We need a six-axis robot arm for washing machined engine blocks. It takes a high-pressure lance along the block, into its bores and round to the end faces. The buyers are engine plants that run the wash cells themselves and pay for every repair. Their fitters want to change a motor or the whole wrist in the cell, with the arm still on its base. Plan on 300 a year.

It has to carry 50 kg, with the load's centre up to 200 mm in front of the tool face, and reach 2,050 mm from the upright axis to the wrist centre. The three big axes should do at least 150°/s and the wrist axes 220°/s. It must work all round its base with no dead sector, and come back to a point within ±0.2 mm. Everything gets hit by warm, mild cleaner with cutting oil in it, so IP67 all over; the cell has dry compressed air. Lance and water fittings are part of the job: 250 bar, about 25 litres a minute, G 1/2 inlet. The robot must stay under 650 kg, because that's what the plants' lifting gear takes. It runs from the existing 200 V servo cabinet, stands on four M20 anchors at 370 x 480 mm, and has an ISO 9409-1-100-6-M8 tool face.

We're a foundry with a machine shop. We have no grinder for gear teeth, and nothing over a metre long fits on our mill.

---

## What the load asks of each axis

The links are 150 mm out to the shoulder, 870 mm to the elbow, then 170 mm up and 1,016 mm along: 150 + 870 + √(170² + 1,016²) = 2,050 mm.

The worst static case is the arm stretched level with 50 kg at 375 mm beyond the wrist centre. I estimate 90 kg each for lower arm and elbow, 28 for the forearm, 22 for the wrist and 9 for the water gear on the forearm. About J2 that gives (90 × 0.43 + 90 × 0.87 + 28 × 1.46 + 22 × 1.93 + 9 × 1.42 + 50 × 2.28) × 9.81 ≈ 3,200 N m.

Continuous torque is motor torque × ratio × 0.8, or the reducer's rating if lower.

| Axis | Static load | Continuous torque | Motor speed at full axis speed |
|---|---|---|---|
| J1 | none, only inertia | 12 × 152 × 0.8 ≈ 1,450 N m | 4,420 rpm at 175°/s |
| J2 | 3,200 N m | 22 × 171 × 0.8 ≈ 3,000 N m | 4,990 rpm at 175°/s |
| J3 | 1,130 N m | 1,176 N m, reducer | 4,490 rpm at 175°/s |
| J4, J5 | 50 × 9.81 × 0.375 + wrist ≈ 200 N m | 240 N m | about 4,200 rpm at 250°/s |
| J6 | load offset only | 167 N m, reducer | 4,340 rpm at 355°/s |

J2 is the tight one. It has 7,800 N m at peak for moving, and its brake holds 35 × 171 ≈ 6,000 N m. Lifting the full load at full stretch takes 3,200 / 171 / 0.8 ≈ 23.4 N m from a motor rated for 22, so it can't go on for long. Holding it there takes at most 3,200 / 171 ≈ 18.7 N m, because friction then helps the motor, and the brake can take over. The load is 2% above the reducer's rated 3,136 N m, but that rating is for wear in motion, so its life over a wash cycle has to be worked out. I keep weight out of everything beyond the elbow.

## Where motors and cables go

| Choice | Taken | Rejected, and why |
|---|---|---|
| Wrist motors | three in the elbow, driving through the forearm | At the wrist: 12.9 kg moved 1.03 m out adds 130 N m to J3, which has about 50 to spare |
| Cables | inside the castings | Outside: loops in the jets, and more to replace |
| J2 drive | motor straight into a 171:1 reducer | Hollow reducer with a motor beside it: adds a gear pair, steady bearing and seals |
| Forearm | aluminium | Iron: at the same wall the plain tube alone gains 5.9 kg, 80 N m on J2 |
| J1 stop | dog that swings to either side | Fixed lug: post sleeve and lug take (42 + 28) / 262 rad, a dead sector of 15° |

J1 and J3 have hollow reducers, each with its motor beside it. Steel tubes with bores of 63.5 and 54 mm keep the cables out of the grease. J2's solid reducer has its price: the harness goes round it through a duct on the left and enters the arm through a sealed sleeve on the axis.

## Three drives through one forearm

J4 turns the forearm through a hollow reducer at its root. J5 runs through a 25 mm tube, and J6 through a 12 mm rod inside it. Mitre gears turn both drives at the wrist. At 2,950 rpm the long rod would whirl, so an oil-soaked bush steadies it halfway.

Tube and rod end in splines of 24 and 11.4 mm, smaller than the shafts behind them. They pass seals and bearings, so the wrist draws off forwards as a unit once the lance hose and eight M8 screws are undone. That is what the plant's fitters need. It weighs about 22 kg without the lance and leaves J5's brake behind in the elbow, so a sling on the plant's lifting gear must hold neck and knuckle before the screws come out.

## Keeping water out

Flat and cast covers press 2 mm fluoroelastomer gaskets to 1.6 mm. Stainless strips spread the screw load on the covers that are opened most and on the channel hatch. At the waist the mouth of a 280 mm lip seal stands 6 mm above the floor of a gutter with three 12 mm drains. On the far side of J5 the seal runs on hardened stainless, because wash water reaches it. Purge air enters at the base and leaves through a relief valve at the elbow.

## Pieces and how they are made

At 300 a year, sand castings pay for their patterns and give closed, smooth housings. Welded boxes would bring seams to seal and distortion to machine out.

| Pieces | Material | Process and what it asks |
|---|---|---|
| Base, turret, lower arm | ductile iron | sand cast, base and turret milled; drafted walls, raised pads |
| Elbow, forearm, wrist housing, knuckle, three covers | A356 | sand cast, milled or bored |
| Spur gears and pinions | 16MnCr5 | hobbed, case-hardened, superfinished; fits ground |
| Mitre gears | bought | ground Zerol teeth, for 10 m/s at J6 |
| Long shafts | 42CrMo4 | turned, milled, hobbed, the rod induction-hardened where its needle bearings run, ground |
| Trunnion | 420 stainless | turned, hardened, ground |
| Flat plates, strips | aluminium, steel, 304 | laser cut |
| Gaskets | FKM | knife cut |
| Lance, pipe, water blocks | 316 | sawn, bent, turned or drilled; socket-welded at the lance |

The lower arm is 1,163 mm long, too long for the mill. It is cut lightly on the router, drilled through a jig, and its pilots are ground.

## Joints that carry the torque

Pilots centre the links, dowels only clock them, and friction under the screws carries the torque. On J2, eighteen M12 screws at 65 kN hold 18 × 65 × 0.15 × 0.095 ≈ 16.7 kN m against 7.8 at peak. J4's reducer also carries the forearm: about 0.9 kN m of tilt against its 1.7.

Motors, reducers, bearings, seals, swivels and connectors are bought. Each reducer brings its own main bearings; I've checked only J4's for tilt, so the others are still to be confirmed.

## Water to the lance

A swivel on the forearm feeds one free hose loop to a second swivel at the tool. The 17.46 mm tube with 3 mm walls sees 25 × (8.73² + 5.73²) / (8.73² − 5.73²) = 63 MPa at its bore. A 1.7 mm nozzle passes 0.9 × 2.27 mm² × 224 m/s ≈ 27 litres a minute.

## Building and repairing it

The turret is built upside down with J1's reducer and set on the base. Then come the J2 drive, lower arm, elbow, forearm and the bench-built wrist. The harness follows through the open castings, then covers and water gear. Motors come out behind the shoulder, side and elbow covers. Pairs of 4 mm holes at each joint take a gauge to reset its zero after a repair.

## Check against the brief

| Target | Verdict |
|---|---|
| 50 kg, centre 200 mm ahead | To be confirmed with weighed parts and J2's rms torque over a wash cycle. By estimate J2's motor holds it at full stretch with 18.7 of its 22 N m, and J3 is only about 4% under its continuous torque. Lifting it there takes J2 about 7% over its own, but within peak torque |
| 2,050 mm reach | Met, 2,050 mm |
| 150 and 220°/s | Within the motors' top speeds: 175, and 250 or more. Not shown when lifting: 50 kg at full stretch at 150°/s takes 23.4 N m × 448 rad/s ≈ 10.5 kW from J2's 4.5 kW motor, and 9.2 N m × 403 rad/s ≈ 3.7 kW from J3's 3 kW one, so both torque curves must be checked, and larger motors fitted if they fall short |
| No dead sector | Met by the bare arm, ±180°; with the supply hose on, its run from the wall has to be laid out, then tested in the cell |
| ±0.2 mm | To be tested. J1's spur pair gives 0.2 / 130 / 35 × 2,050 = 0.09 mm of play; the other gears, reducers and bending add to it and have to be summed |
| IP67 | To be tested, with seals, paint and buffers first soaked in the plants' cleaner and oil |
| 250 bar | To be tested: the bought swivels, elbow and nipple are rated 350 bar; hoses and welds need a proof test |
| 25 l/min | 27 by calculation, on an assumed 0.9 for the nozzle and no line loss; to be measured |
| Under 650 kg | Met, 572 kg with water gear |
| 200 V, anchors, tool face, G 1/2 | Met: 200 V motors, 24 mm holes at 370 × 480 mm, six M8 on 100 mm, G 1/2 port. Whether the cabinet gives the motors' currents (J2 34 A, 88 at peak) is to be asked of the buyer |
| Motors and wrist changed in the cell | Met by layout, with the arm propped while J2's or J3's motor and its brake are out, and the tool while a wrist motor is; the time is to be tested |
| 300 a year in this shop | No tooth grinding in house, and the long arm is kept off the mill; a router and a grinder that take its 1,163 mm of iron, and the shop's capacity, are to be confirmed |

Weak spots still open:
- J2's cable loop twists on a short length and needs an endurance run.
- The hobbed cheek gears reach 16 m/s, so noise and wear need testing; ground ones must be bought if they fail.
- The J1 stop post bends in an overrun at full speed and is then renewed. That it stops the arm before it breaks has to be worked out.
- With the hoses on, the cell controller must keep J4 and J6 within half a turn.
- Most gaskets have no metal stop, so their squeeze depends on the tightening torque, which has to be set by trial.

design.py (build123d, millimetres) builds the pieces and their assembly, and ends with product, the parts list, where each made piece names the folder of its shop programs. Its other words: bodies: what moves as one, the first standing still; joins: how the copies of a body hold; joints: a tree, each at 0 in the pose drawn; stops: copies that meet at the end of a range; couples: gears, screws, belts and cables; cables: drawn only; order: each copy with the way it comes from, and how far; show: about six seconds of the product at work; stands: false if it is held, hung or bolted down; mounted: what a wall, door or bench holds; yearly: how many are made in a year; spec: the ratings, loads, sizes and flows of such a product; drives: what moves each axis; tools: tool points with their payload; harnesses: wires and cables with their ends, holds and runs, cut to length. Part 1 of 5:

FILE: design.py
"""Sealed six-axis washing robot: 50 kg payload, 2,050 mm reach, with its lance and hose fittings.

In every link's own frame x is forward, y is left and z is up.
"""
from collections import defaultdict
from functools import cache
from math import acos, atan2, cos, degrees, hypot, pi, radians, sin, sqrt, tan
from typing import NamedTuple

from build123d import *


# ---------------------------------------------------------------- axes
SHOULDER_X, SHOULDER_Z = 150, 565
ARM_LENGTH = 870
ELBOW_RISE = 170
FOREARM_LENGTH = 1016
WRIST_LENGTH = 175
FACING = 90
POSE = {"J1": 0, "J2": -24, "J3": 44, "J4": 35, "J5": 16, "J6": 0}
LIMITS = {"J1": (-180, 180), "J2": (-90, 135), "J3": (-190, 80), "J4": (-360, 360), "J5": (-125, 125), "J6": (-360, 360)}
OVERRUN = 2  # from a software limit to its buffer

# ---------------------------------------------------------------- shop sizes
DRAFT, DEEP_DRAFT = 1.5, 1  # the second for the deep walls of turret and elbow
LEAD = 0.6  # lead-in of seats
SLIP = 0.04  # comes off a pilot or a shaft that slides in
PRESS = 0.011  # the interference of a bearing, a dowel or a keyed gear
PIN_PLAY = 0.03  # goes onto the hole that slips over a dowel
CARRIER_PIN_PLAY = 0.2  # a reducer's pilot centres the link, and its dowel only clocks it until the axis is mastered
RELIEF = 1  # a pilot's bore is deeper than its spigot is long, so that only the flange bears
SHEET, PLATE = 3.04, 6.35
GASKET, GASKET_GAP = 2, 1.6  # 55 Shore, squeezed by a fifth
COVER_WALL, COVER_FLANGE = 5, 5
LID_SCREW, LID_THREAD, LID_RIM = 6, 14, 19
PITCH = {4: 0.7, 5: 0.8, 6: 1, 8: 1.25, 10: 1.5, 12: 1.75}
CLEAR = {4: 4.5, 5: 5.5, 6: 6.6, 8: 9, 10: 11, 12: 13.5}
HEAD = {4: (7, 3), 5: (8.5, 4), 6: (10, 5), 8: (13, 6), 10: (16, 8), 12: (18, 10)}  # ISO 4762: across, key
KEYWAY = {3: (1.8, 1.4), 4: (2.5, 1.8), 5: (3, 2.3), 6: (3.5, 2.8), 8: (4, 3.3)}  # DIN 6885: depth in shaft and hub
G_HALF, G_PITCH = 20.96, 1.814  # ISO 228 G 1/2
WATER_BORE = 11


def plane_x(x, y=0, z=0, way=1):
    return Plane((x, y, z), x_dir=(0, 1, 0), z_dir=(way, 0, 0))


def plane_y(y, x=0, z=0, way=1):
    return Plane((x, y, z), x_dir=(1, 0, 0), z_dir=(0, way, 0))


def plane_z(z, x=0, y=0, way=1):
    return Plane((x, y, z), x_dir=(1, 0, 0), z_dir=(0, 0, way))


def clocked(plane, angle):
    return Plane(plane.location * Rot(0, 0, angle))


def polar(r, angle):
    return r * cos(radians(angle)), r * sin(radians(angle))


def ring_of(r, count, start=0):
    return tuple(polar(r, start + 360 * k / count) for k in range(count))


def corners(width, height, x=0, y=0):
    return tuple((x + i * width / 2, y + j * height / 2) for i, j in ((-1, -1), (1, -1), (1, 1), (-1, 1)))


def both_sides(half):
    return (*half, *((x, -y) for x, y in reversed(half)))


class Holes(NamedTuple):
    """Like holes that go into a face. kind: drill, tap or ream; sink: a counterbore's diameter and depth."""
    face: Plane
    spots: tuple
    d: float
    depth: float
    kind: str = "drill"
    sink: tuple = ()
    fine: float = 0
    chip_room: float = 3  # pitches that the tap drill goes past the tap's tip

    @property
    def pitch(self):
        return self.fine or PITCH[self.d]

    @property
    def core(self):
        """The tap drill, and how deep it goes."""
        d = self.d - self.pitch
        return round(d + 0.001, 1) if d < 13 else round(2 * d) / 2, self.depth + self.chip_room * self.pitch

    def shallow(self):
        """For a wall that must stay tight behind the drill's point."""
        return self._replace(chip_room=1.5)


def pin_seats(face, spots, pin):
    """Dowels are pressed to the floor of these, half their length deep."""
    return Holes(face, spots, pin[0], pin[1] / 2, "ream")


def pin_holes(face, spots, pin, play=PIN_PLAY):
    return Holes(face, spots, pin[0] + play, pin[1] / 2 + 1, "ream")


def radial(axis, r, angle, z=0):
    """A face that looks outward from a plane's normal."""
    return Plane(clocked(axis, angle).location * plane_x(r, 0, z).location)


def zero_mark(face):
    """One on each side of a joint: they stand in line at its zero, and take the two pins of the mastering gauge."""
    return Holes(face, CENTRE, 4, 5, "ream")


class Seat(NamedTuple):
    """One step of a bore, from top to bottom below a face."""
    face: Plane
    d: float
    top: float
    bottom: float
    fit: bool
    lead: bool


def seats(face, *steps):
    """A stepped bore from (diameter, depth, words): "fit" is H7, "lead" has a lead-in."""
    tops = [0, *(step[1] for step in steps)]
    return [Seat(face, d, top, depth, "fit" in words, "lead" in words) for (d, depth, *words), top in zip(steps, tops)]


class Lid(NamedTuple):
    """A sealed opening: its face, the line that its screws stand on (corners, or a radius), and the land to each side."""
    face: Plane
    line: object
    screws: tuple
    land: float = 9

    @property
    def holes(self):
        return Holes(self.face, self.screws, LID_SCREW, LID_THREAD, "tap").shallow()


def square_lid(face, width, height, middle=False):
    return Lid(face, corners(width, height), corners(width, height) + middle * ((0, -height / 2), (0, height / 2)))


class Motor(NamedTuple):
    """An AC servo motor. Its flange lies on z = 0, its body toward +z."""
    name: str
    face: float
    flange: float
    pilot: float
    circle: float
    screw: int
    shaft: float
    shaft_length: float
    key: int
    end_screw: int
    stack: tuple  # where stator, brake and encoder end
    cans: tuple  # diameters of brake and encoder
    sockets: tuple  # mouths of the power and the signal socket
    grams: tuple

    @property
    def spots(self):
        return ring_of(self.circle / 2, 4, 45)

    @property
    def screw_length(self):
        return min(30, self.flange + 2 * self.screw)

    def holes(self, seat):
        return Holes(seat, self.spots, self.screw, self.screw_length - self.flange + 2.5, "tap")


class Reducer(NamedTuple):
    """A two-stage cycloidal reducer. The flange of its case lies on z = 0, its output toward +z."""
    name: str
    ratio: int
    flange: tuple  # diameter, thickness
    pilot: tuple  # diameter, length
    body: tuple  # diameter, where it ends
    carrier: tuple  # diameter, where it ends
    hollow: float
    case_spots: tuple
    case_screw: int
    case_grip: float
    out_spots: tuple
    out_screw: int
    grams: tuple  # case, carrier, one main bearing, input
    ring: float  # width of a main bearing
    seal: tuple  # outside and width of the lip seal between case and carrier
    pin: tuple  # diameter and length of the dowels that clock the next link
    pin_spots: tuple

    @property
    def seat(self):
        return self.pilot[0], self.pilot[1] + RELIEF, "fit", "lead"

    def holes(self, face):
        return Holes(face, self.case_spots, self.case_screw, round(1.8 * self.case_screw) + 2, "tap")

    def link_pins(self, face):
        """The dowel holes of the link whose face lies on the carrier."""
        return pin_holes(face, tuple((x, -y) for x, y in self.pin_spots), self.pin, CARRIER_PIN_PLAY)


class Hollow(NamedTuple):
    """What stands behind a hollow reducer: centre gear, steady bearing, seal and cable tube."""
    teeth: int
    gear_top: float
    bearing: tuple  # bore, outside, width
    seal: tuple
    tube_bore: float

    @property
    def centres(self):
        return MAIN_MODULE * (self.teeth + MAIN_PINION_TEETH) / 2

    @property
    def gear_threads(self):
        return Holes(plane_z(-self.gear_top - SUN_RECESS[1], way=-1), ring_of(self.bearing[0] / 2 + 11, 8), 6, SUN_FLANGE[1], "tap")

    @property
    def bearing_top(self):
        return self.gear_top + MAIN_GEAR_WIDTH + 3

    @property
    def seal_top(self):
        return self.bearing_top + self.bearing[2] + 2

    @property
    def wall(self):
        return self.seal_top + self.seal[2] + 4

    def seats(self, face, reducer):
        return seats(face, reducer.seat, (MAIN_MODULE * (self.teeth + 2) + 3, self.bearing_top - 1),
                     (self.bearing[1], self.seal_top - 2, "fit", "lead"), (self.bearing[1] - 8, self.seal_top),
                     (self.seal[1], self.wall - 4, "fit", "lead"), (self.seal[0] + 3, self.wall + 4))


class Mitre(NamedTuple):
    """A mitre gear with an H7 bore. Lengths count from its apex."""
    size: str
    teeth: int
    width: float
    hub: float
    nose: float
    back: float  # with its shim
    bore: float
    key: tuple
    shim: float  # outside
    shaft_end: float  # just short of the gear's face, so that the end washer clamps the gear
    end_screw: tuple
    set_screws: tuple = ()  # their angles from the keyway

    @property
    def cone(self):
        return WRIST_MODULE * self.teeth / sqrt(2)

    @property
    def face(self):
        return (1 - self.width / self.cone) * (self.cone + 2 * WRIST_MODULE) / sqrt(2)

    @property
    def key_at(self):
        return self.back - SHIM - (self.key[1] + 1) / 2

    def end_thread(self, face):
        return Holes(face, CENTRE, self.end_screw[0], self.end_screw[1] - 1, "tap")

    def set_faces(self, r):
        return [radial(Plane.XY, r, angle, SET_SCREW_AT) for angle in self.set_screws]

    @property
    def set_threads(self):
        return [Holes(face, CENTRE, SET_SCREW[0], SET_SCREW[1], "tap") for face in self.set_faces(self.hub / 2)]


class Splined(NamedTuple):
    """An involute spline on the rear end of a long shaft. It is smaller than the shaft, so that it passes seals and bearings."""
    module: float
    count: int
    start: float
    end: float

    @property
    def d(self):
        return self.module * (self.count + 2)

    @property
    def hub_bore(self):
        return round(self.module * (self.count - 1), 1)

    def neck(self, shaft):
        """Its outside as (radius, z): a relief for the hob follows the teeth, and a cone leads seals and bearings up to the shaft."""
        root, relief = self.d / 2 - 2.4 * self.module, self.end + round(11 * self.module, 1)
        return [(self.d / 2, self.start), (self.d / 2, self.end - 2), (root, self.end), (root, relief), (shaft / 2, relief + round(shaft / 4))]


# ---------------------------------------------------------------- drives
CENTRE = ((0, 0),)
SHOULDER_STEP = 4  # a motor's pilot, and the shoulder of its shaft
LARGE = Motor("AC servo motor 200 V 4.5 kW, 22 N m at 34 A, 5000 rpm at most, with brake and absolute encoder", 150, 15, 130, 165, 10, 28, 45, 8, 8,
              (118, 150, 184), (124, 90), (plane_x(72, 0, 134), plane_x(55, 0, 167)), (11500, 4500, 2400, 600))
MEDIUM = Motor("AC servo motor 200 V 3 kW, 12 N m at 17 A, 4500 rpm at most, with brake and absolute encoder", 130, 14, 110, 145, 8, 24, 36, 8, 8,
               (120, 152, 186), (104, 90), (plane_x(58, 0, 132), plane_x(55, 0, 167)), (7800, 3000, 1700, 600))
SMALL = Motor("AC servo motor 200 V 1 kW, 3 N m at 4.2 A, 4500 rpm at most, with brake and absolute encoder", 86, 8, 80, 100, 6, 16, 28, 5, 6,
              (96, 124, 150), (78, 74), (plane_z(158, -14), plane_z(158, 14)), (2400, 900, 700, 300))
LARGE_PIN, SMALL_PIN = (10, 24), (6, 16)
J1_REDUCER = Reducer("sealed hollow cycloidal reducer 35:1, 1960 N m, case with hard-chromed seal track", 35, (330, 26), (280, 15), (280, 79), (236, 87), 74,
                     ring_of(153, 16)[1:], 12, 14, ring_of(95, 16), 12, (15500, 23000, 1500, 2800), 17, (260, 10), LARGE_PIN, (polar(95, 11.25),))
J2_REDUCER = Reducer("sealed cycloidal reducer 171:1, 3136 N m", 171, (330, 22), (282, 6), (282, 78), (236, 86), 0,
                     ring_of(153, 16, 11.25), 12, 9, ring_of(95, 18), 12, (14000, 26000, 1500, 700), 17, (260, 10), LARGE_PIN, (polar(95, 10),))
J3_REDUCER = Reducer("sealed hollow cycloidal reducer 43:1, 1176 N m", 43, (262, 22), (226, 4), (224, 58), (184, 65), 64,
                     ring_of(122, 16)[1:], 8, 11, ring_of(72, 12), 10, (7500, 9500, 1000, 1200), 13, (205, 8), LARGE_PIN, (polar(72, 15),))
J4_REDUCER = Reducer("sealed hollow cycloidal reducer 36:1, 265 N m, tilting moment 1700 N m, 3400 in an emergency stop", 36, (204, 21), (160, 5), (172, 63), (140, 68), 29,
                     ring_of(94, 16)[1:], 8, 21, ring_of(50, 8, 22.5), 8, (3900, 5200, 550, 450), 12, (160, 7), SMALL_PIN, (polar(50, 0),))
J5_REDUCER = Reducer("sealed flat cycloidal reducer 51:1, 245 N m", 51, (176, 8), (148, 30), (148, 8), (116, 4), 0,
                     ring_of(81, 14), 5, 7, tuple(polar(43, 43 * k) for k in range(-3, 4)), 8, (1900, 1800, 250, 200), 8, (132, 6), SMALL_PIN, (polar(43, 21.5),))
J6_REDUCER = Reducer("sealed flat cycloidal reducer 81:1, 167 N m", 81, (140, 16), (56, 4), (122, 40), (94, 44), 0,
                     corners(122, 80) + corners(122, 118), 8, 16, ring_of(39, 12, 15), 6, (2200, 1500, 110, 80), 7, (110, 6), SMALL_PIN, (polar(36, 90), polar(36, 210)))
J2_GREASE_ROOM, J4_GREASE_ROOM = (274, J2_REDUCER.pilot[1] + 3), (148, J4_REDUCER.pilot[1] + 2)  # behind the turning carriers: diameter, depth
MAIN_MODULE, MAIN_PINION_TEETH, MAIN_PINION_LENGTH, MAIN_GEAR_WIDTH = 2.5, 24, 45, 20
# Eight 12.9 screws clamp each centre gear to the flange of its sleeve. They hold 1,000 N m (J1) and 850 (J3) by friction, against peaks of 175 and 84.
SUN_FLANGE, SUN_RECESS, SUN_SINK = (36, 10), (38, 7), (11, 6.5)  # the first two: larger than the gear's bore by, deep
J1_HOLLOW = Hollow(104, 42, (100, 125, 13), (70, 90, 10), 63.5)
J3_HOLLOW = Hollow(86, 8, (80, 100, 10), (60, 80, 8), 53.975)
TUBE_COLLAR, TUBE_RECESS = (24, 4), (26, 9)  # larger than the cable tube by, deep
TUBE_SPIGOT = 12  # this length of it fits the carrier, with an O-ring
WRIST_MODULE, WRIST_GEAR_WIDTH, WRIST_CENTRES = 2, 14, 84
BACKLASH, MITRE_BACKLASH, SPLINE_BACKLASH = 0.1, 0.12, 0.06  # comes off the teeth of each gear; the first leaves room for growth in the quench
WRIST_TEETH = {"J4": (22, 62), "J5": (28, 56), "J6": (34, 50)}  # stepped, so that each pinion passes the gears behind its own
WRIST_GEAR_X = {"J4": 146, "J5": 124, "J6": 106}
WRIST_MOTOR_ANGLE = {"J4": 153, "J5": 216, "J6": 82}
CHEEK_TEETH, CHEEK_GEAR_WIDTH, CHEEK_HUB = (52, 32), 12, 12
LARGE_MITRE = Mitre("Large", teeth=30, width=11, hub=40, nose=31, back=55, bore=25, key=(5, 16), shim=35, shaft_end=25, end_screw=(8, 20), set_screws=(90, 180))
SMALL_MITRE = Mitre("Small", teeth=20, width=9, hub=21, nose=17, back=33, bore=10, key=(3, 14), shim=16, shaft_end=16, end_screw=(4, 10))
SET_SCREW, SET_SCREW_AT, SET_SCREW_SEAT = (5, 8), 48, 0.6  # on the tube, which can take no end screw
SHIM = 1  # DIN 988 behind each mitre gear, chosen by gauge in steps of 0.05
B6001, B6005, B6804, B6807, B6810 = (12, 28, 8), (25, 47, 12), (20, 32, 7), (35, 47, 7), (50, 65, 7)
NEEDLE, TUBE_SEAL, TRUNNION_SEAL, WAIST_SEAL = (12, 16, 10), (25, 40, 7), (50, 65, 7), (280, 310, 15)
J4_SUN, J4_SUN_KEY, J4_HUB = 40, (6, 18), (-16, 4)
WAVE_SPRING = (26, 31.6, 0.4, 2)  # bore, outside, strip, fitted height; free it is 3.8 high, and it preloads the wrist's input gears with 90 N
# The rod is held endwise by a thrust washer at each end of the tube, between its shoulder and a circlip. A shim under the circlip sets the float.
THRUST_WASHER, END_FLOAT, FLOAT_SHIM = (20, 12.1, 2), 0.1, (12, 18)
DRIVE_TUBE = (25, 15.875, 136, FOREARM_LENGTH - SMALL_MITRE.back - THRUST_WASHER[2])  # outside, bore, from x, to x
DRIVE_ROD = (12, 99, FOREARM_LENGTH - SMALL_MITRE.shaft_end)
ROD_SHOULDER_X, ROD_CLIP_X = FOREARM_LENGTH - SMALL_MITRE.back, DRIVE_TUBE[2] - END_FLOAT - THRUST_WASHER[2] - SHIM
ROD_END_THREAD = SMALL_MITRE.end_thread(plane_z(DRIVE_ROD[2]))
# An oil-soaked bush halfway along the tube keeps the rod from whirling at its 2,950 rpm. Two O-rings centre it, and two spring pins locate it.
STEADY_X, STEADY_CORD, STEADY_PIN, STEADY_PIN_ANGLES = sum(DRIVE_TUBE[2:]) / 2, 1, (3, 6), (90, 270)
STEADY_PIN_R = DRIVE_TUBE[0] / 2 - 0.1 - STEADY_PIN[1]  # the pins are driven flush
CHEEK_KEY = (4, 12)
# Keyways: the seat's diameter, the key, its middle
TUBE_KEYWAY, ROD_KEYWAY = ((gear.bore, gear.key, FOREARM_LENGTH - gear.key_at) for gear in (LARGE_MITRE, SMALL_MITRE))
CROSS_KEYWAYS = (SMALL_MITRE.bore, SMALL_MITRE.key, SMALL_MITRE.key_at), (B6001[0], CHEEK_KEY, 90)
TUBE_SPLINE, ROD_SPLINE = Splined(0.8, 28, DRIVE_TUBE[2], DRIVE_TUBE[2] + 18), Splined(0.6, 17, DRIVE_ROD[1], DRIVE_ROD[1] + 22)  # the rod's enters first
SHAFT_CHAMFER = 1
CROSS_BEARINGS = (33, 65)
TUBE_SEAT = FOREARM_LENGTH - LARGE_MITRE.back - 2 * B6005[2]  # from here on it carries two bearings and its gear, up to a circlip
TUBE_CLIP = (23.9, 1.3)  # DIN 471 groove for 25
TUBE_HOLES = [Holes(radial(Plane.XY, DRIVE_TUBE[0] / 2, angle, STEADY_X), CENTRE, STEADY_PIN[0], 6) for angle in STEADY_PIN_ANGLES]
TUBE_FLATS = [Holes(radial(Plane.XY, DRIVE_TUBE[0] / 2, -angle, FOREARM_LENGTH - SET_SCREW_AT), CENTRE, SET_SCREW[0], SET_SCREW_SEAT) for angle in LARGE_MITRE.set_screws]
NEEDLE_SEATS = [Holes(plane_z(end, way=side), CENTRE, NEEDLE[1] - PRESS, NEEDLE[2], "ream") for end, side in zip(DRIVE_TUBE[2:], (-1, 1))]
CROSS_GEAR_Y = CROSS_BEARINGS[1] + B6001[2]
CROSS_CLIP_Y = CROSS_GEAR_Y + CHEEK_HUB + CHEEK_GEAR_WIDTH
CROSS_SHAFT = (SMALL_MITRE.shaft_end, CROSS_CLIP_Y + 2.5)  # from y, to y
CLAMP_WALL, CLAMP_EAR, CLAMP_WIDTH = 3, 2.4, 16


def grease_port(face, depth):
    """For a DIN 906 M10 x 1 plug; a thin wall is tapped right through."""
    return [Holes(face, CENTRE, 10, depth, "tap", fine=1)] if depth < 20 else [Holes(face, CENTRE, 6, depth), Holes(face, CENTRE, 10, 10, "tap", fine=1)]


def clamp_screw(foot, bundle):
    """The screw of a padded clamp that stands on foot; the bundle runs along the foot's y."""
    return Holes(foot, ((bundle / 2 + 10, 0),), 6, 11.5, "tap")


# Solid polyurethane: diameter, height, stud. The drives' peak torques press them with 19 MPa (J2) and 15 MPa (J3).
LARGE_BUFFER, SMALL_BUFFER, BUFFER_STUD = (50, 36, 10), (40, 20, 8), 12


def buffer_hole(pad, buffer):
    return Holes(pad, CENTRE, buffer[2], BUFFER_STUD + 2.5, "tap")


# ---------------------------------------------------------------- base
BASE_REAR, BASE_FRONT, BASE_SIDE = -300, 235, 275
FOOT_HEIGHT, BASE_HEIGHT, BLOCK_HEIGHT, HUMP_HEIGHT, COLLAR_TOP = 35, 155, 131, 195, 258
COLLAR_R, COLLAR_BORE_R, COLLAR_FLOOR = 181, 169, 199
BASE_FOOT = both_sides(((BASE_REAR, -BASE_SIDE), (200, -BASE_SIDE), (BASE_FRONT, -240)))
BASE_BOX = both_sides(((BASE_REAR, -205), (-115, -205), (-115, -BASE_SIDE), (90, -BASE_SIDE), (90, -205), (150, -205), (165, -175), (BASE_FRONT, -150)))
BASE_ROOM = both_sides(((-282, -188), (-98, -188), (-98, -257), (73, -257), (73, -188), (140, -188), (155, -160), (218, -138)))
# J2's peak torque tilts the J1 seat with 10.4 kN m, which bends the solid deck with 85 MPa; ductile iron bears 220 without end.
BASE_FLOOR, BASE_CEILING, BASE_PAD_Z = 12, 140, 148
HUMP_ROOF, HUMP_SHOULDER = 24, ((140, HUMP_HEIGHT), (198, BASE_HEIGHT - 2))
TURRET_Z = 262
J1_SEAT_Z = TURRET_Z - J1_REDUCER.carrier[1]
ANCHORS = Holes(plane_z(FOOT_HEIGHT), corners(370, 480), 24, FOOT_HEIGHT + 1, sink=(42, 2))
FLOOR_LID = Lid(plane_z(12, way=-1), 170, ring_of(170, 12, 15))
CONNECTOR_LID = square_lid(plane_x(BASE_REAR - 3, 0, 102, -1), 260, 152, middle=True)
HAND_LIDS = [square_lid(plane_y(way * (BASE_SIDE + 2), 0, 81, way), 120, 120) for way in (-1, 1)]
GUTTER_R, DRAIN_D, DRAIN_ANGLES = 161, 12, (0, 55, 110)  # the waist seal stands on a ring above a drained gutter
COLLAR_BOSS = (52, 197, 182)  # wide, out to, high
# J1's peak torque bears on the post with 27 kN, 460 MPa. In an overrun at full speed it bends, takes up the blow, and is renewed.
STOP_POST_D, STOP_POST_SEAT, STOP_SLEEVE = 30, 72, (42, 30)
STOP_PAD, STOP_RIB = (76, 96), 60
STOP_BOSS = plane_z(207, -262)
STOP_POST_LENGTH = STOP_POST_SEAT + COLLAR_TOP - STOP_BOSS.origin.Z
STOP_SEATS = seats(STOP_BOSS, (STOP_POST_D, STOP_POST_SEAT, "fit", "lead"))
FORK_PAD_X, FORK_PAD_Z = -276, 69
TRUNK, BUNDLE = 22, 16  # across the whole harness, and across each of its halves: the turret's and the arm's
BASE_CLAMP = clocked(plane_z(64, -25, -146, -1), 170)  # low, so that the bundles rise along J1 from the floor
POWER_AT, SIGNAL_AT, BATTERY_AT, PURGE_AT = (-51, 36), (-65, -36), (70, 8), (2, -10)
SMALL_SOCKET, LARGE_SOCKET = 83, 130  # rectangular connectors of size 10 B and 24 B, by the pitch of their screws
BASE_SOCKETS = ((LARGE_SOCKET, POWER_AT), (SMALL_SOCKET, SIGNAL_AT))
BATTERY_BOX, BATTERY_SCREWS = (76, 76, 72), corners(86, 86)
BASE_SEATS = [*seats(plane_z(COLLAR_FLOOR), (WAIST_SEAL[1], WAIST_SEAL[2], "fit", "lead"), (290, 19), (J1_REDUCER.carrier[0], COLLAR_FLOOR - J1_SEAT_Z, "fit", "lead"),
                     (J1_HOLLOW.seal[0] + TUBE_RECESS[0], COLLAR_FLOOR - J1_SEAT_Z + TUBE_RECESS[1]), (66, COLLAR_FLOOR - BASE_PAD_Z + 7)),
              *seats(plane_z(0, way=-1), (364, 12))]
BASE_BOLTS = Holes(plane_z(BASE_PAD_Z, way=-1), J1_REDUCER.out_spots, CLEAR[12], J1_SEAT_Z - BASE_PAD_Z + 4)
BASE_HOLES = [ANCHORS, BASE_BOLTS, J1_REDUCER.link_pins(plane_z(J1_SEAT_Z)), FLOOR_LID.holes, CONNECTOR_LID.holes, *(lid.holes for lid in HAND_LIDS),
              Holes(plane_z(BLOCK_HEIGHT), both_sides(((-252, -250), (122, -250))), 12, 20, "tap"),  # for lifting eyes
              Holes(plane_z(HUMP_HEIGHT), both_sides(((-278, -126),)), 8, 12, "tap"),  # for a guard over the plugs
              *(Holes(plane_y(way * (BASE_SIDE + 2), FORK_PAD_X, FORK_PAD_Z, way), ((0, -28), (0, 28)), 12, 20, "tap") for way in (-1, 1))]  # for fork pockets
EARTH_HOLE = Holes(plane_z(BASE_PAD_Z, -20, -58, -1), CENTRE, 6, 13, "tap", sink=(16, 1))  # spot-faced bare
J1_MARK_ANGLES = (282, 296)  # the first is zero
BASE_JIG_HOLES = [clamp_screw(BASE_CLAMP, TRUNK), zero_mark(radial(Plane.XY, COLLAR_R + 0.3, J1_MARK_ANGLES[0], COLLAR_TOP - 10)),
                  *(Holes(radial(Plane.XY, COLLAR_R + 2, angle, COLLAR_FLOOR - 0.5), CENTRE, DRAIN_D, COLLAR_R - GUTTER_R - 2) for angle in DRAIN_ANGLES)]

# ---------------------------------------------------------------- turret
TABLE_R, DRUM_R, DECK_Z = 215, 148, 342
DISC_R, DISC_RIGHT, DISC_LEFT = 172, -68, -36
TURRET_WALL, TUB_BACK = 12, 26  # the tub's back wall carries the shoulder disc
J1_MOTOR_ANGLE, J1_MOTOR_Z = 262, 352
J1_FACE = clocked(plane_z(TURRET_Z, way=-1), -J1_MOTOR_ANGLE)
J1_MOTOR_SEAT = clocked(plane_z(J1_MOTOR_Z, *polar(J1_HOLLOW.centres, J1_MOTOR_ANGLE)), 10)
J2_FACE = plane_y(DISC_LEFT, SHOULDER_X, SHOULDER_Z)
J2_MOTOR_SEAT = clocked(plane_y(DISC_RIGHT - 3, SHOULDER_X, SHOULDER_Z, -1), -90)
MOTOR_PAD_D, PINION_ROOM = 164, (70, 51)
SHOULDER_LEAN = 26
SHOULDER_LINE = ((27, 0), (-224, -146), (-248, -306), (-204, -361), (170, -361), (247, -233), (254, 0))
SHOULDER_SPANS = (3, 2, 1, 4, 2, 3, 3)  # screw pitches along each side


def spaced(line, spans):
    sides = zip(line, line[1:] + line[:1], spans)
    return tuple((a[0] + (b[0] - a[0]) * k / n, a[1] + (b[1] - a[1]) * k / n) for a, b, n in sides for k in range(n))


SHOULDER_LID = Lid(Plane(Pos(0, -79, 664) * Rot(90 - SHOULDER_LEAN, 0, 0)), SHOULDER_LINE, spaced(SHOULDER_LINE, SHOULDER_SPANS), 11)
SHOULDER_COVER_LEANS = (6, 2, 5, 5, 7, 3, 30)
SHOULDER_COVER_FACE = ((-212, -159, 100), (150, -345, 32), (235, -113, 166))
SHOULDER_COVER_CREASE = ((40, -12, 5), (-210, -158, 100), (-10, -98, 148))
SHOULDER_COVER_CHAMFER = ((182, -118, 158), (182, -274, 73), (233, -98, 146))
CHANNEL_X, CHANNEL_END, CHANNEL_TOP, CHANNEL_WALL = (-72, 54), 150, 421, 18
SHORT_STRIP_PITCH = 85
CHANNEL_LID = square_lid(plane_z(CHANNEL_TOP + 4, -25, 82), 72, SHORT_STRIP_PITCH)
# The duct plate is dowelled and bolted to a raised land, metal on metal; its gasket lies round the land
DUCT_Y, DUCT_LAND, DUCT_CORNER, DUCT_LINTEL = CHANNEL_END + GASKET_GAP, corners(108, 86, sum(CHANNEL_X) / 2, -368), 6, (126, 394)
DUCT_BOLTS = Holes(plane_y(DUCT_Y), ((-41, -333), (-11, -333), (19, -333), (-28, -402), (28, -402)), 8, 16, "tap")
DUCT_PIN_SPOTS = ((-48, -402), (36, -333))
DUCT_LINE = ((-65, -311), (-65, -418), (121, -620), (178, -625), (212, -588), (209, -532), (52, -311))
DUCT_LID = Lid(plane_y(DUCT_Y + PLATE), DUCT_LINE, spaced(DUCT_LINE, (1, 3, 1, 1, 1, 3, 1)), 8)
DUCT_HEIGHT, DUCT_LEAN, SLEEVE_D, SLEEVE_BORE, SLEEVE_LENGTH, STANDOFF = 62, 14, 76, 66.675, 25, 30
HUB_SEAL, HUB_FLANGE, HUB_BOSS = (75, 95, 10), 5, (108, 14.5)  # the seal in the hub plate runs on the cable sleeve
HUB_SPIGOT, HUB_CORD = (220, 7), 2  # it centres the hub plate on J2
DUCT_SEATS = seats(plane_z(PLATE, SHOULDER_X, -SHOULDER_Z), (SLEEVE_D, PLATE + 0.5, "fit", "lead"))
DUCT_PIN_HOLES = Holes(plane_z(PLATE), DUCT_PIN_SPOTS, SMALL_PIN[0] + PIN_PLAY, PLATE + 0.5, "ream")
CHANNEL_CLAMP = clocked(plane_z(366, -16, 100), 180)
TUB_CLAMP = clocked(plane_z(366, 66, -84), 214)
DUCT_CLAMP = clocked(plane_y(DUCT_Y + PLATE + STANDOFF, 52, 448), 40)
LUG_X, LUG_Z, LUG_Y = (52, 112), (170, 262), -32
LUG_STEP = corners(72, 60, 74, 22)
BUFFER_Y = -4  # both buffers lie wholly under the lug
SHOULDER_AXIS = Pos(SHOULDER_X, 0, SHOULDER_Z)
REAR_BUFFER = Plane(SHOULDER_AXIS * Rot(0, LIMITS["J2"][0] - OVERRUN, 0) * plane_x(LUG_X[0] - LARGE_BUFFER[1], BUFFER_Y, 208).location)
FRONT_BUFFER = Plane(SHOULDER_AXIS * Rot(0, LIMITS["J2"][1] + OVERRUN, 0) * plane_x(LUG_X[1] + LARGE_BUFFER[1], BUFFER_Y, 199, -1).location)
DOG_X, DOG_LENGTH, DOG_WIDTH, DOG_THICK, DOG_SWING, DOG_PIN = 204, 78, 28, 19.05, 51, (25, 45)
DOG_SHOULDER, DOG_BACKED_AT, DOG_PAD_TOP = 20, 48, 297  # a back pin stands right behind the spot that the post strikes
DOG_PIVOT = Holes(plane_z(TURRET_Z, DOG_X, 0, -1), CENTRE, 10, 19, "tap")
DOG_PINS = Holes(DOG_PIVOT.face, both_sides([tuple((Rot(0, 0, DOG_SWING) * Pos(DOG_BACKED_AT, (DOG_WIDTH + DOG_PIN[0]) / 2)).position)[:2]]), DOG_PIN[0] - 0.03, 27, "ream")  # tight: they hang in it
DISC_FACE = plane_y(DISC_RIGHT, SHOULDER_X, SHOULDER_Z, -1)
DISC_BOSSES, DISC_PAD = (polar(157, 67.5), polar(157, 112.5)), ((138, -55), (138, 55))
TABLE_PAD, TABLE_HOLES = plane_z(292, *polar(192, -114)), tuple(polar(186, angle) for angle in (17, 63, 77))
MARK_PAD = plane_z(SHOULDER_Z + DISC_R + 2, SHOULDER_X, (DISC_LEFT + DISC_RIGHT) / 2)
TURRET_SEATS = [*J1_HOLLOW.seats(J1_FACE, J1_REDUCER), *seats(J1_MOTOR_SEAT, (MEDIUM.pilot, 5, "fit")),
                *seats(J2_FACE, J2_REDUCER.seat, J2_GREASE_ROOM, (60, 42)), *seats(J2_MOTOR_SEAT, (LARGE.pilot, 5, "fit", "lead"))]
TURRET_HOLES = [J1_REDUCER.holes(J1_FACE), J2_REDUCER.holes(J2_FACE).shallow(), LARGE.holes(J2_MOTOR_SEAT), SHOULDER_LID.holes, CHANNEL_LID.holes,
                DUCT_BOLTS, pin_seats(DUCT_BOLTS.face, DUCT_PIN_SPOTS, SMALL_PIN), DOG_PIVOT, DOG_PINS,
                Holes(DISC_FACE.offset(5), DISC_BOSSES, 6, LID_THREAD + 1, "tap"), Holes(DISC_FACE.offset(5), DISC_PAD, 8, 10, "tap"),
                Holes(DISC_FACE, J2_REDUCER.case_spots[2:6], 10.3, 8), Holes(plane_z(TURRET_Z, way=-1), (polar(192, 35), (TABLE_PAD.origin.X, -TABLE_PAD.origin.Y)), 11, 31),
                Holes(plane_z(TURRET_Z, way=-1), TABLE_HOLES, 8, 30)]
TURRET_PORTS = [*((radial(Plane.XY, DRUM_R, angle, 314), 16.5) for angle in (180, 45)),
                *((Plane(DISC_FACE.location * Pos(0, z)), 28) for z in (132, -125))]
TURRET_JIG_HOLES = [MEDIUM.holes(J1_MOTOR_SEAT), clamp_screw(TUB_CLAMP, BUNDLE), clamp_screw(CHANNEL_CLAMP, BUNDLE),
                    buffer_hole(REAR_BUFFER, LARGE_BUFFER), buffer_hole(FRONT_BUFFER, LARGE_BUFFER), *(hole for port in TURRET_PORTS for hole in grease_port(*port)),
                    zero_mark(MARK_PAD), *(zero_mark(radial(Plane.XY, TABLE_R, angle, TURRET_Z + 8)) for angle in J1_MARK_ANGLES)]

# ---------------------------------------------------------------- elbow housing, about J3
ELBOW_WALL = 9
ELBOW_RIGHT, ELBOW_LEFT, GEARBOX_RIGHT, GEARBOX_LEFT = -207, 40, -142, 77
GEARBOX_FRONT, BULKHEAD_X, BOSS_R, BOSS_BLEND, J3_RING_R = 115, 88, 104, 16, 139
RIM_SLOPE, RIM_REAR = 34, (-262, 66)
RIM = Plane(Pos(RIM_REAR[0], 0, RIM_REAR[1]) * Rot(0, -RIM_SLOPE, 0))


def on_rim(*points):
    """Points of the plan view, on the sloping rim."""
    return tuple(((x - RIM_REAR[0]) / cos(radians(RIM_SLOPE)), y) for x, y in points)


SIDE_BOX = ((RIM_REAR[0], 88), (RIM_REAR[0], 46), (-221, -110, 95), (84, -76), (84, 18), (-89, 118), (-200, 121))
FRONT_BOX = ((3, -85), (120, -72), (120, 50), (3, 50))
RIM_GUSSET = ((-195, -205), (-183, -205), (-95, -140), (-195, -140))
DRUM_BLEND = ((118, 8), (135, 25), (135, 70, 30), (174, 78), (118, 78))  # it rounds the fork between the J3 drum and the J4 boss
GEARBOX_CHAMFER = ((GEARBOX_RIGHT, 250), (-108, 320))
SIDE_LINE = ((-251, 61), (-214, -99, 86), (62, -68), (62, 20), (-92, 109), (-177, 111))
SIDE_LID = Lid(plane_y(ELBOW_RIGHT, way=-1), SIDE_LINE, ((-251, 61), (-220, -52), (-130, -90), (-32, -79), (62, -68), (62, 20), (-15, 64.5), (-92, 109), (-177, 111)))
TOP_LINE = on_rim((-253, -182), (-176, -188), (-103, -133), (12, -133), (102, -102), (102, 69), (-253, 69))
TOP_LID = Lid(RIM, TOP_LINE, spaced(TOP_LINE, (1, 1, 2, 1, 2, 5, 3)), 8)
HOOD_TOP, HOOD_CHAMFER, HOOD_REAR = ((92, 312), (-140, 316)), ((-140, 316), (-184, 268)), ((-184, 268), (-200, 112))
HOOD_WING = ((-190, -186, 122), (-110, -126, 176), (-184, -113, 266))
HOOD_CORNER = ((-100, -126, 182), (-140, -100, 316), (-184, -104, 268))
SOCKET_LID = square_lid(plane_x(FRONT_BOX[1][0] + 3, -98, -10), 156, 96, middle=True)
TOOL_SOCKET_AT, VENT_AT = Pos(-32, 0) * Rot(0, 0, 90), (55, -24)
RIM_BOSS, DRUM_RIB, DRUM_RIB_XS = (-84, -139), ((-50, -78), (24, -78), (24, -125), (14, -125)), (-55, 23)
PADS = [plane_y(GEARBOX_RIGHT - 6, 42, z, -1) for z in (126, 211)]
STRIP_SPOTS = ((-SHORT_STRIP_PITCH / 2, 0), (SHORT_STRIP_PITCH / 2, 0))
J3_FACE = clocked(plane_y(ELBOW_LEFT), 180)
J3_MOTOR_SEAT = plane_y(-16, -J3_HOLLOW.centres, 0, -1)
J4_X = 178
J4_FACE = clocked(plane_x(J4_X, 0, ELBOW_RISE), WRIST_MOTOR_ANGLE["J4"])
WRIST_MOTOR_X = BULKHEAD_X - 3
WRIST_MOTOR_SEATS = {axis: Plane(Pos(0, 0, ELBOW_RISE) * plane_x(WRIST_MOTOR_X, *polar(WRIST_CENTRES, angle), -1).location) for axis, angle in WRIST_MOTOR_ANGLE.items()}
WRIST_PINION_ROOMS = {axis: (WRIST_MODULE * (WRIST_TEETH[axis][0] + 4), max(x + WRIST_GEAR_WIDTH + 3 - WRIST_MOTOR_X, SMALL.shaft_length + 14))  # past pinion and end screw
                      for axis, x in WRIST_GEAR_X.items()}
J6_BEARING_X = 96
BUFFER_LUG = ((133, 177), (62, 126), (104, 154))  # x, y, z
ELBOW_BUFFERS = [plane_x(BUFFER_LUG[0][0], 103, 131, -1), plane_z(BUFFER_LUG[2][0], 155, 103, -1)]  # for the two ends of J3
ELBOW_CLAMP = clocked(plane_x(-BUNDLE / 2 - CLAMP_WALL, -112), -90)  # far along J3, for the twist
ELBOW_SEATS = [*J3_HOLLOW.seats(J3_FACE, J3_REDUCER), *seats(J3_MOTOR_SEAT, (MEDIUM.pilot, 5, "fit", "lead")),
               *seats(J4_FACE, J4_REDUCER.seat, J4_GREASE_ROOM, (132, J4_X - J6_BEARING_X - 8), (B6804[1], J4_X - J6_BEARING_X + WAVE_SPRING[3], "fit", "lead")),
               *(seat for face in WRIST_MOTOR_SEATS.values() for seat in seats(face, (SMALL.pilot, 5, "fit")))]
ELBOW_HOLES = [J3_REDUCER.holes(J3_FACE), J4_REDUCER.holes(J4_FACE), SIDE_LID.holes, TOP_LID.holes, SOCKET_LID.holes,
               *(Holes(pad, STRIP_SPOTS, 6, 8.5, "tap") for pad in PADS)]
J3_MARK_ANGLE = 45
ELBOW_PORTS = [(plane_z(ELBOW_RISE + BOSS_R, 146), 44), (plane_y(BOSS_R, 146, ELBOW_RISE), 44), (plane_y(0, 80, 20, -1), 13), (plane_y(0, 62, -52, -1), 13)]
ELBOW_JIG_HOLES = [MEDIUM.holes(J3_MOTOR_SEAT), *(SMALL.holes(face).shallow() for face in WRIST_MOTOR_SEATS.values()), clamp_screw(ELBOW_CLAMP, BUNDLE),
                   *(buffer_hole(pad, SMALL_BUFFER) for pad in ELBOW_BUFFERS), *(hole for port in ELBOW_PORTS for hole in grease_port(*port)),
                   Holes(plane_x(GEARBOX_FRONT, -48, 298), CENTRE, 6, 9, "tap"),
                   zero_mark(radial(plane_y(0), J3_RING_R, J3_MARK_ANGLE, ELBOW_LEFT - 9)), zero_mark(plane_z(ELBOW_RISE + BOSS_R, J4_X - 9))]

# ---------------------------------------------------------------- lower arm, about J2
ARM_WALL, ARM_CORNER = 10, 22
ARM_ROWS = ((20, -112, 112, 30, 118), (120, -106, 118, 33, 122), (220, -86, 103, 42, 128), (320, -75, 93, 54, 136), (425, -72, 90, 68, 148),
            (525, -72, 90, 80, 160), (630, -72, 91, 82, 171), (730, -78, 95, 82, 183), (840, -88, 94, 82, 188))  # z, rear, front, right, left
HUB, HEAD_AXIS = plane_y(0), plane_y(0, 0, ARM_LENGTH)
HUB_PROFILE = ((0, -11), (165, -11), (165, 45, 60), (128, 124, 8), (128, 132), (0, 132))
HEAD_PROFILE = ((0, 65), (128, 65), (128, 128, 50), (106, 192, 8), (106, 200), (0, 200))
HUB_SEAT_Y, HEAD_SEAT_Y, ARM_WEB, ARM_PILOT = DISC_LEFT + J2_REDUCER.carrier[1], ELBOW_LEFT + J3_REDUCER.carrier[1], 20, 4
HUB_LID = Lid(HUB.offset(HUB_PROFILE[-1][1]), 118, ring_of(118, 12, 15))
HEAD_LID = Lid(HEAD_AXIS.offset(HEAD_PROFILE[-1][1]), 96, ring_of(96, 10))
ARM_LID = Lid(plane_y(160, 9, 430), 42, ring_of(42, 6))  # round, in a thick rim: J1 twists this wall
ARM_CLAMP = plane_y(94, 0, 430)
ARM_STRIKERS = [Plane(Pos(0, 0, ARM_LENGTH) * Rot(0, limit + side * OVERRUN, 0) * pad.offset(SMALL_BUFFER[1]).location)
                for limit, side, pad in zip(LIMITS["J3"], (-1, 1), ELBOW_BUFFERS)]
HUB_BOLTS = Holes(HUB.offset(HUB_SEAT_Y + ARM_WEB), J2_REDUCER.out_spots, CLEAR[12], ARM_WEB + 4, sink=(20, 2))
HEAD_BOLTS = Holes(HEAD_AXIS.offset(HEAD_SEAT_Y + ARM_WEB), J3_REDUCER.out_spots, CLEAR[10], ARM_WEB + 4, sink=(18, 2))
ARM_SEATS = [*seats(plane_y(HUB_SEAT_Y - ARM_PILOT, way=-1), (J2_REDUCER.carrier[0], ARM_PILOT, "fit", "lead")),
             *seats(plane_y(HEAD_SEAT_Y - ARM_PILOT, 0, ARM_LENGTH, -1), (J3_REDUCER.carrier[0], ARM_PILOT, "fit", "lead"),
                    (J3_HOLLOW.seal[0] + TUBE_RECESS[0], ARM_PILOT + TUBE_RECESS[1]), (60, ARM_PILOT + ARM_WEB + 4))]
HUB_PLATE_SEATS = seats(HUB_LID.face, (HUB_SPIGOT[0], HUB_SPIGOT[1] + RELIEF, "fit", "lead"))
ARM_HOLES = [HUB_BOLTS, HEAD_BOLTS, HUB_LID.holes, HEAD_LID.holes, ARM_LID.holes]
ARM_JIG_HOLES = [clamp_screw(ARM_CLAMP, BUNDLE), J2_REDUCER.link_pins(plane_y(HUB_SEAT_Y, way=-1)), J3_REDUCER.link_pins(plane_y(HEAD_SEAT_Y, 0, ARM_LENGTH, -1)),
                 zero_mark(plane_z(HUB_PROFILE[1][0], 0, HUB_PROFILE[1][1] + 9)), zero_mark(radial(HEAD_AXIS, HEAD_PROFILE[1][0], J3_MARK_ANGLE, HEAD_PROFILE[1][1] + 9))]

# ---------------------------------------------------------------- forearm, along J4 from above J3
ROOT_D, ROOT_FROM, ROOT_TO, ROOT_SPIGOT = 176, 243, 277, (118, 5)
FOREARM_R, FOREARM_NECK_R, FOREARM_WALL = 65, 46, 8
ROOT_FLANGE, NOSE_FLANGE, NOSE_X, TAPER = 25, 18, 863, (735, 775)
FOREARM_BOSSES = Holes(plane_z(80), ((363, 0), (717, 0)), 8, 16, "tap")
ROOT_SPOTS = ring_of(77.5, 12, 15)
NOSE_SPOTS = tuple(polar(55, quarter + side) for quarter in (45, 135, 225, 315) for side in (-17, 17))
CARTRIDGE_D, CARTRIDGE_COLLAR, CARTRIDGE_SPOTS = 64, (92, 10), ring_of(38, 4, 45)  # the collar is the pilot of both flanges
ROOT_PIN, NOSE_PIN = ((hypot(*ROOT_SPOTS[0]), 0),), ((hypot(*NOSE_SPOTS[0]), 0),)
FOREARM_SEATS = [*seats(plane_x(ROOT_TO, way=-1), (ROOT_SPIGOT[0], ROOT_SPIGOT[1] + 1, "fit", "lead")),
                 *seats(plane_x(NOSE_X), (CARTRIDGE_COLLAR[0], CARTRIDGE_COLLAR[1] / 2 + 0.5, "fit", "lead"))]
FOREARM_HOLES = [Holes(plane_x(ROOT_TO, way=-1), ROOT_SPOTS, CLEAR[8], ROOT_FLANGE + 1), Holes(plane_x(NOSE_X), NOSE_SPOTS, CLEAR[8], NOSE_FLANGE + 1), FOREARM_BOSSES,
                 pin_holes(plane_x(ROOT_TO, way=-1), ROOT_PIN, SMALL_PIN), pin_holes(plane_x(NOSE_X), NOSE_PIN, SMALL_PIN)]

# ---------------------------------------------------------------- wrist, about its centre
NECK_X, NECK_FLANGE, NECK_R, THROAT_R = NOSE_X - FOREARM_LENGTH, 19, 43.5, 39
BARREL_R, BARREL_RIGHT, BARREL_LEFT = 52, -40, 52
KNUCKLE_R, KNUCKLE_RIGHT, KNUCKLE_FRONT, KNUCKLE_HALF = 90, -72, 115, 70
FORK, CHEEK_STEP, CHEEK_FLOOR, CHEEK_Y = (-44, 54), 72, 77, 101
CHEEK_CENTRES = WRIST_MODULE * sum(CHEEK_TEETH) / 2
CHEEK_ROOMS = [WRIST_MODULE * (teeth + 2) + 5 for teeth in CHEEK_TEETH]
CHEEK_WALL = 12
CHEEK_SCREWS = Holes(plane_y(CHEEK_Y), (*(polar((CHEEK_ROOMS[0] + CHEEK_WALL) / 2, a) for a in (55, 105, 155, 205, 255, 305)),
                                        *((CHEEK_CENTRES + x, y) for x, y in (polar((CHEEK_ROOMS[1] + CHEEK_WALL) / 2, a) for a in (-75, 0, 75)))), 5, 9.5, "tap")
TRUNNION_COLLAR, TRUNNION_SPOTS = (76, 8), ring_of(31.5, 4, 45)
QUILL_D, QUILL_COLLAR, QUILL_SPOTS = 45, (69, 6), ring_of(27.5, 4, 45)  # the front mitre gear passes its bore
J5_FACE, J6_FACE = plane_y(KNUCKLE_RIGHT, way=-1), plane_x(KNUCKLE_FRONT)
CAP_D, CAP_SPOTS = 146, ring_of(68, 8, 22.5)
BORE_CLIP = (49.5, 1.85)  # DIN 472 groove for 47
NECK_BOLTS = Holes(plane_x(NECK_X, way=-1), NOSE_SPOTS, 8, NECK_FLANGE + 3, "tap")
BARREL_BOLTS = Holes(plane_y(BARREL_RIGHT, way=-1), J5_REDUCER.out_spots, 8, 17, "tap")
TRUNNION_BOLTS = Holes(plane_y(CHEEK_FLOOR - TRUNNION_COLLAR[1]), TRUNNION_SPOTS, 5, 10.5, "tap").shallow()
WRIST_SEATS = [*seats(NECK_BOLTS.face, (CARTRIDGE_COLLAR[0], CARTRIDGE_COLLAR[1] / 2, "fit", "lead"), (CARTRIDGE_D, -NECK_X - 20, "fit", "lead")),  # on past the tube's gear
               *seats(BARREL_BOLTS.face, (66, 26, "fit", "lead")), *seats(plane_y(BARREL_LEFT), (B6810[1], 15, "fit", "lead"), (60, 36))]
CARTRIDGE_BOLTS = Holes(NECK_BOLTS.face.offset(-CARTRIDGE_COLLAR[1] / 2), CARTRIDGE_SPOTS, 4, 12, "tap")
QUILL_BOLTS = Holes(plane_y(CHEEK_FLOOR, CHEEK_CENTRES), QUILL_SPOTS, 5, 12, "tap")
WRIST_HOLES = [NECK_BOLTS, BARREL_BOLTS, CARTRIDGE_BOLTS, pin_seats(NECK_BOLTS.face, NOSE_PIN, SMALL_PIN),
               pin_holes(BARREL_BOLTS.face, J5_REDUCER.pin_spots, J5_REDUCER.pin, CARRIER_PIN_PLAY)]
WRIST_PORTS = [(plane_z(way * BARREL_R, way=way), 20) for way in (1, -1)]  # grease inlet and outlet
WRIST_JIG_HOLES = [*(hole for port in WRIST_PORTS for hole in grease_port(*port)), zero_mark(plane_z(BARREL_R, 0, BARREL_LEFT - 9))]
WEDGE_X = (47, 109)  # the knuckle's block between its cheeks clears the neck at full bend
WEDGE_ANGLE = degrees(atan2(KNUCKLE_HALF, WEDGE_X[1] - WEDGE_X[0]))
KNUCKLE_PORTS = [(Plane(Pos(WEDGE_X[0], 0, 0) * Rot(0, -way * WEDGE_ANGLE, 0) * plane_z(0, 48, 0, way).location), 26) for way in (1, -1)]  # for J6
KNUCKLE_JIG_HOLES = [*(hole for port in KNUCKLE_PORTS for hole in grease_port(*port)), zero_mark(plane_z(KNUCKLE_HALF + 1, 0, FORK[1] + 9))]
KNUCKLE_CORE, MITRE_ROOM = 40, (48, 12)  # both front mitre gears turn in machined bores, which end this far from their apex
KNUCKLE_SEATS = [*seats(J5_FACE, (J5_REDUCER.pilot[0], 33.5, "fit", "lead")), *seats(J6_FACE, J6_REDUCER.seat, (MITRE_ROOM[0], KNUCKLE_FRONT - CHEEK_CENTRES - MITRE_ROOM[1])),
                 *seats(plane_y(CHEEK_Y), (CHEEK_ROOMS[0], CHEEK_Y - CHEEK_FLOOR), (TRUNNION_COLLAR[0] + 1, CHEEK_Y - CHEEK_FLOOR + TRUNNION_COLLAR[1]),
                        (B6810[0], CHEEK_Y - FORK[1] + 4, "fit", "lead")),
                 *seats(plane_y(CHEEK_Y, CHEEK_CENTRES), (CHEEK_ROOMS[1], CHEEK_Y - CHEEK_FLOOR), (QUILL_D, CHEEK_Y - MITRE_ROOM[1], "fit", "lead"))]
KNUCKLE_HOLES = [J5_REDUCER.holes(J5_FACE), J6_REDUCER.holes(J6_FACE), CHEEK_SCREWS, TRUNNION_BOLTS, QUILL_BOLTS]
# ISO 9409-1-100-6-M8
FLANGE_D, FLANGE_RECESS, FLANGE_SPOTS, FLANGE_DOWEL = 125, (63, 6), ring_of(50, 6), (polar(50, 30),)
FLANGE_THICK = WRIST_LENGTH - KNUCKLE_FRONT - J6_REDUCER.carrier[1]

# ---------------------------------------------------------------- washing gear
PIPE_D, PIPE_WALL, PIPE_SOCKET = 17.462, 3, (17.5, 10)
ADAPTER_FLANGE, ADAPTER_D, ADAPTER_LENGTH, FEED_AT = 10, 50, 85, 34

LANCE_LENGTH, HOLDER_D, HOLDER_LENGTH = 330, 24, 34
FEED_ANGLE, FEED_LEGS, FEED_BEND, FEED_R = 30, (75, 35), 75, 55
BLOCK, BLOCK_LENGTH = 47.625, 56
BRACKET_X, BRACKET_WIDTH = (338, 846), 64
POST, POST_HEIGHT, POST_XS, POST_SPOTS = (31.75, 44.45), 38, (580, 692), ((0, -13), (0, 13))
SWIVEL_X, SWIVEL_SIZE, SWIVEL_BODY, SWIVEL_LENGTH = 500, 56, 215, 290
SWIVEL_Z = FOREARM_BOSSES.face.origin.Z + PLATE + POST_HEIGHT + SWIVEL_SIZE / 2
TOOL_SWIVEL = (60, 100)
STUD, BEND_REACH, NIPPLE, HOSE_D, HOSE_END = 14, 34, 10, 28, 70
HOSE_ANGLE, SUPPLY_ANGLE = 158, -47


# ================================================================ features
def outline(points, grow=0, corner=0):
    """A sketch through (x, y) or (x, y, corner radius); a bare number is a circle's radius."""
    with BuildSketch() as sketch:
        if isinstance(points, (int, float)):
            Circle(points + grow)
        else:
            Polygon(*[p[:2] for p in points], align=None)
            for x, y, *own in points:
                if radius := own[0] if own else corner:
                    fillet(sketch.vertices().sort_by_distance((x, y, 0))[0], radius)
            if grow:
                offset(amount=grow)
    return sketch.sketch


def prism(plane, sketch, start, end, taper=0, edge=0):
    """A sketch extruded along a plane's normal, its far edge rounded."""
    with BuildPart() as part:
        with BuildSketch(plane.offset(start)):
            add(sketch)
        extrude(amount=end - start, taper=taper)
        if edge:
            fillet(part.edges().group_by(Axis(plane.origin, plane.z_dir))[-1], edge)
    return part.part


def flared(plane, points, start, end, draft=DRAFT, grow=0, corner=0, edge=0):
    """A drafted prism that has its outline's size at the far end."""
    return prism(plane, outline(points, grow + (end - start) * tan(radians(draft)), corner), start, end, draft, edge)


def rod(plane, d, start, end, at=(0, 0), edge=0):
    return prism(Plane(plane.location * Pos(*at)), outline(d / 2), start, end, edge=edge)


def turned(profile, plane=Plane.XY):
    """A (radius, height) profile revolved about a plane's normal."""
    with BuildPart() as part:
        with BuildSketch(Plane(plane.origin, x_dir=plane.x_dir, z_dir=-plane.y_dir)):
            add(outline(profile))
        revolve(axis=Axis(plane.origin, plane.z_dir))
    return part.part


def annulus(bore, outside, start, end):
    return turned(((bore / 2, start), (outside / 2, start), (outside / 2, end), (bore / 2, end)))


def facet(a, b, c):
    """The plane through three points that run anticlockwise, seen from outside."""
    a, b, c = Vector(a), Vector(b), Vector(c)
    return Plane(a, z_dir=(b - a).cross(c - a))


def side_facet(a, b):
    """A facet that runs across the link, through two (x, z) points that go anticlockwise, seen from the right."""
    return facet((a[0], 0, a[1]), (a[0], 1, a[1]), (b[0], 0, b[1]))


def wall_facets(line, grow, leans, z=0):
    """A facet on each side of an anticlockwise line, leaning in by its angle."""
    walls = []
    for a, b, lean in zip(line, line[1:] + line[:1], leans):
        out = Vector(b[1] - a[1], a[0] - b[0]).normalized()
        walls.append(Plane(Vector(*a, z) + out * grow, z_dir=out + Vector(0, 0, tan(radians(lean)))))
    return walls


def faceted(facets, wall=0, edge=0, trim=()):
    """The solid behind all facets, smaller by wall, its edges rounded; the planes in trim then cut it sharp."""
    with BuildPart() as part:
        Box(2000, 2000, 2000)
        for plane in facets:
            split(bisect_by=plane.offset(-wall), keep=Keep.BOTTOM)
        for plane in trim:
            split(bisect_by=plane, keep=Keep.BOTTOM)
        if edge:
            fillet([e for e in part.edges() if all(plane.to_local_coords(e.center()).Z < -0.01 for plane in trim)], edge)
    return part.part


def drilled(holes):
    """What a set of holes takes away."""
    r = holes.d / 2
    mouth = [(holes.sink[0] / 2, 1), (holes.sink[0] / 2, -holes.sink[1]), (r, -holes.sink[1])] if holes.sink else [(r, 1)]
    floor = [(holes.core[0] / 2, -holes.depth), (holes.core[0] / 2, -holes.core[1])] if holes.kind == "tap" else []
    profile = [(0, 1), *mouth, (r, -holes.depth), *floor]
    one = turned((*profile, (0, profile[-1][1]))).solid()
    return [one.moved(holes.face.location * Pos(*spot)) for spot in holes.spots]


def bored(seat):
    r = seat.d / 2
    mouth = [(r + LEAD, 0.5 - seat.top), (r + LEAD, -seat.top), (r, -seat.top - LEAD)] if seat.lead else [(r, 0.5 - seat.top)]
    return turned(((0, 0.5 - seat.top), *mouth, (r, -seat.bottom), (0, -seat.bottom)), seat.face)


def machined(skin, room=None, bores=(), holes=()):
    """A body less its cored room, its bores and its holes."""
    with BuildPart() as part:
        add(skin)
        if room:
            add(room, mode=Mode.SUBTRACT)
        if bores:
            add([bored(seat) for seat in bores], mode=Mode.SUBTRACT)
        add([hole for pattern in holes for hole in drilled(pattern)], mode=Mode.SUBTRACT)
    return part.part


def lid_pad(lid, depth=LID_RIM):
    return prism(lid.face, outline(lid.line, lid.land + 1), -depth, 0)


def lid_window(lid, depth=LID_RIM + 2):
    return prism(lid.face, outline(lid.line, -lid.land), -depth, 8)


def clamp_boss(foot, bundle, height):
    return prism(foot, outline(corners(bundle / 2 + 28, 20, bundle / 4 + 6), corner=6), -height, 0)


# ================================================================ castings
def base_hump():
    """The hump over the connectors, with its sloping shoulders."""
    (y0, z0), (y1, z1) = HUMP_SHOULDER
    walls = wall_facets(corners(160, 2 * y1 + 10, BASE_REAR + 81), 0, [DRAFT] * 4)
    slopes = [Plane((0, side * y0, z0), z_dir=(0, side * (z0 - z1), y1 - y0)) for side in (-1, 1)]
    return faceted([*walls, *slopes, plane_z(HUMP_HEIGHT)], edge=6, trim=[plane_z(BLOCK_HEIGHT, way=-1)])


@cache
def base_skin():
    with BuildPart() as part:
        add(prism(Plane.XY, outline(BASE_FOOT, corner=12), 0, FOOT_HEIGHT, DRAFT))
        add(prism(Plane.XY, outline(BASE_BOX, -0.5, 12), 0, BASE_HEIGHT, DRAFT, 5))
        for x, length in ((BASE_REAR + 37, 72), (110, 82)):  # blocks for lifting eyes
            add(prism(Plane.XY, outline(corners(length, 2 * BASE_SIDE - 2, x), corner=12), 0, BLOCK_HEIGHT, DRAFT, 5))
        add(base_hump())
        add(turned(((0, BASE_HEIGHT - 2), (196, BASE_HEIGHT - 2), (COLLAR_R + 2, 180, 15), (COLLAR_R, COLLAR_TOP, 3), (0, COLLAR_TOP))))
        add(prism(Plane.XY, outline(corners(COLLAR_BOSS[0], 2 * COLLAR_BOSS[1]), corner=5), BASE_HEIGHT - 2, COLLAR_BOSS[2], DRAFT, 3))
        add(flared(STOP_BOSS, corners(*STOP_PAD), -22, 0, 2 * DRAFT, corner=24, edge=3))
        for lid in (CONNECTOR_LID, *HAND_LIDS):
            add(lid_pad(lid))
        add(prism(Plane.XZ, outline(corners(36, 104, FORK_PAD_X, FORK_PAD_Z), corner=5), -BASE_SIDE - 2, BASE_SIDE + 2))
    return part.part
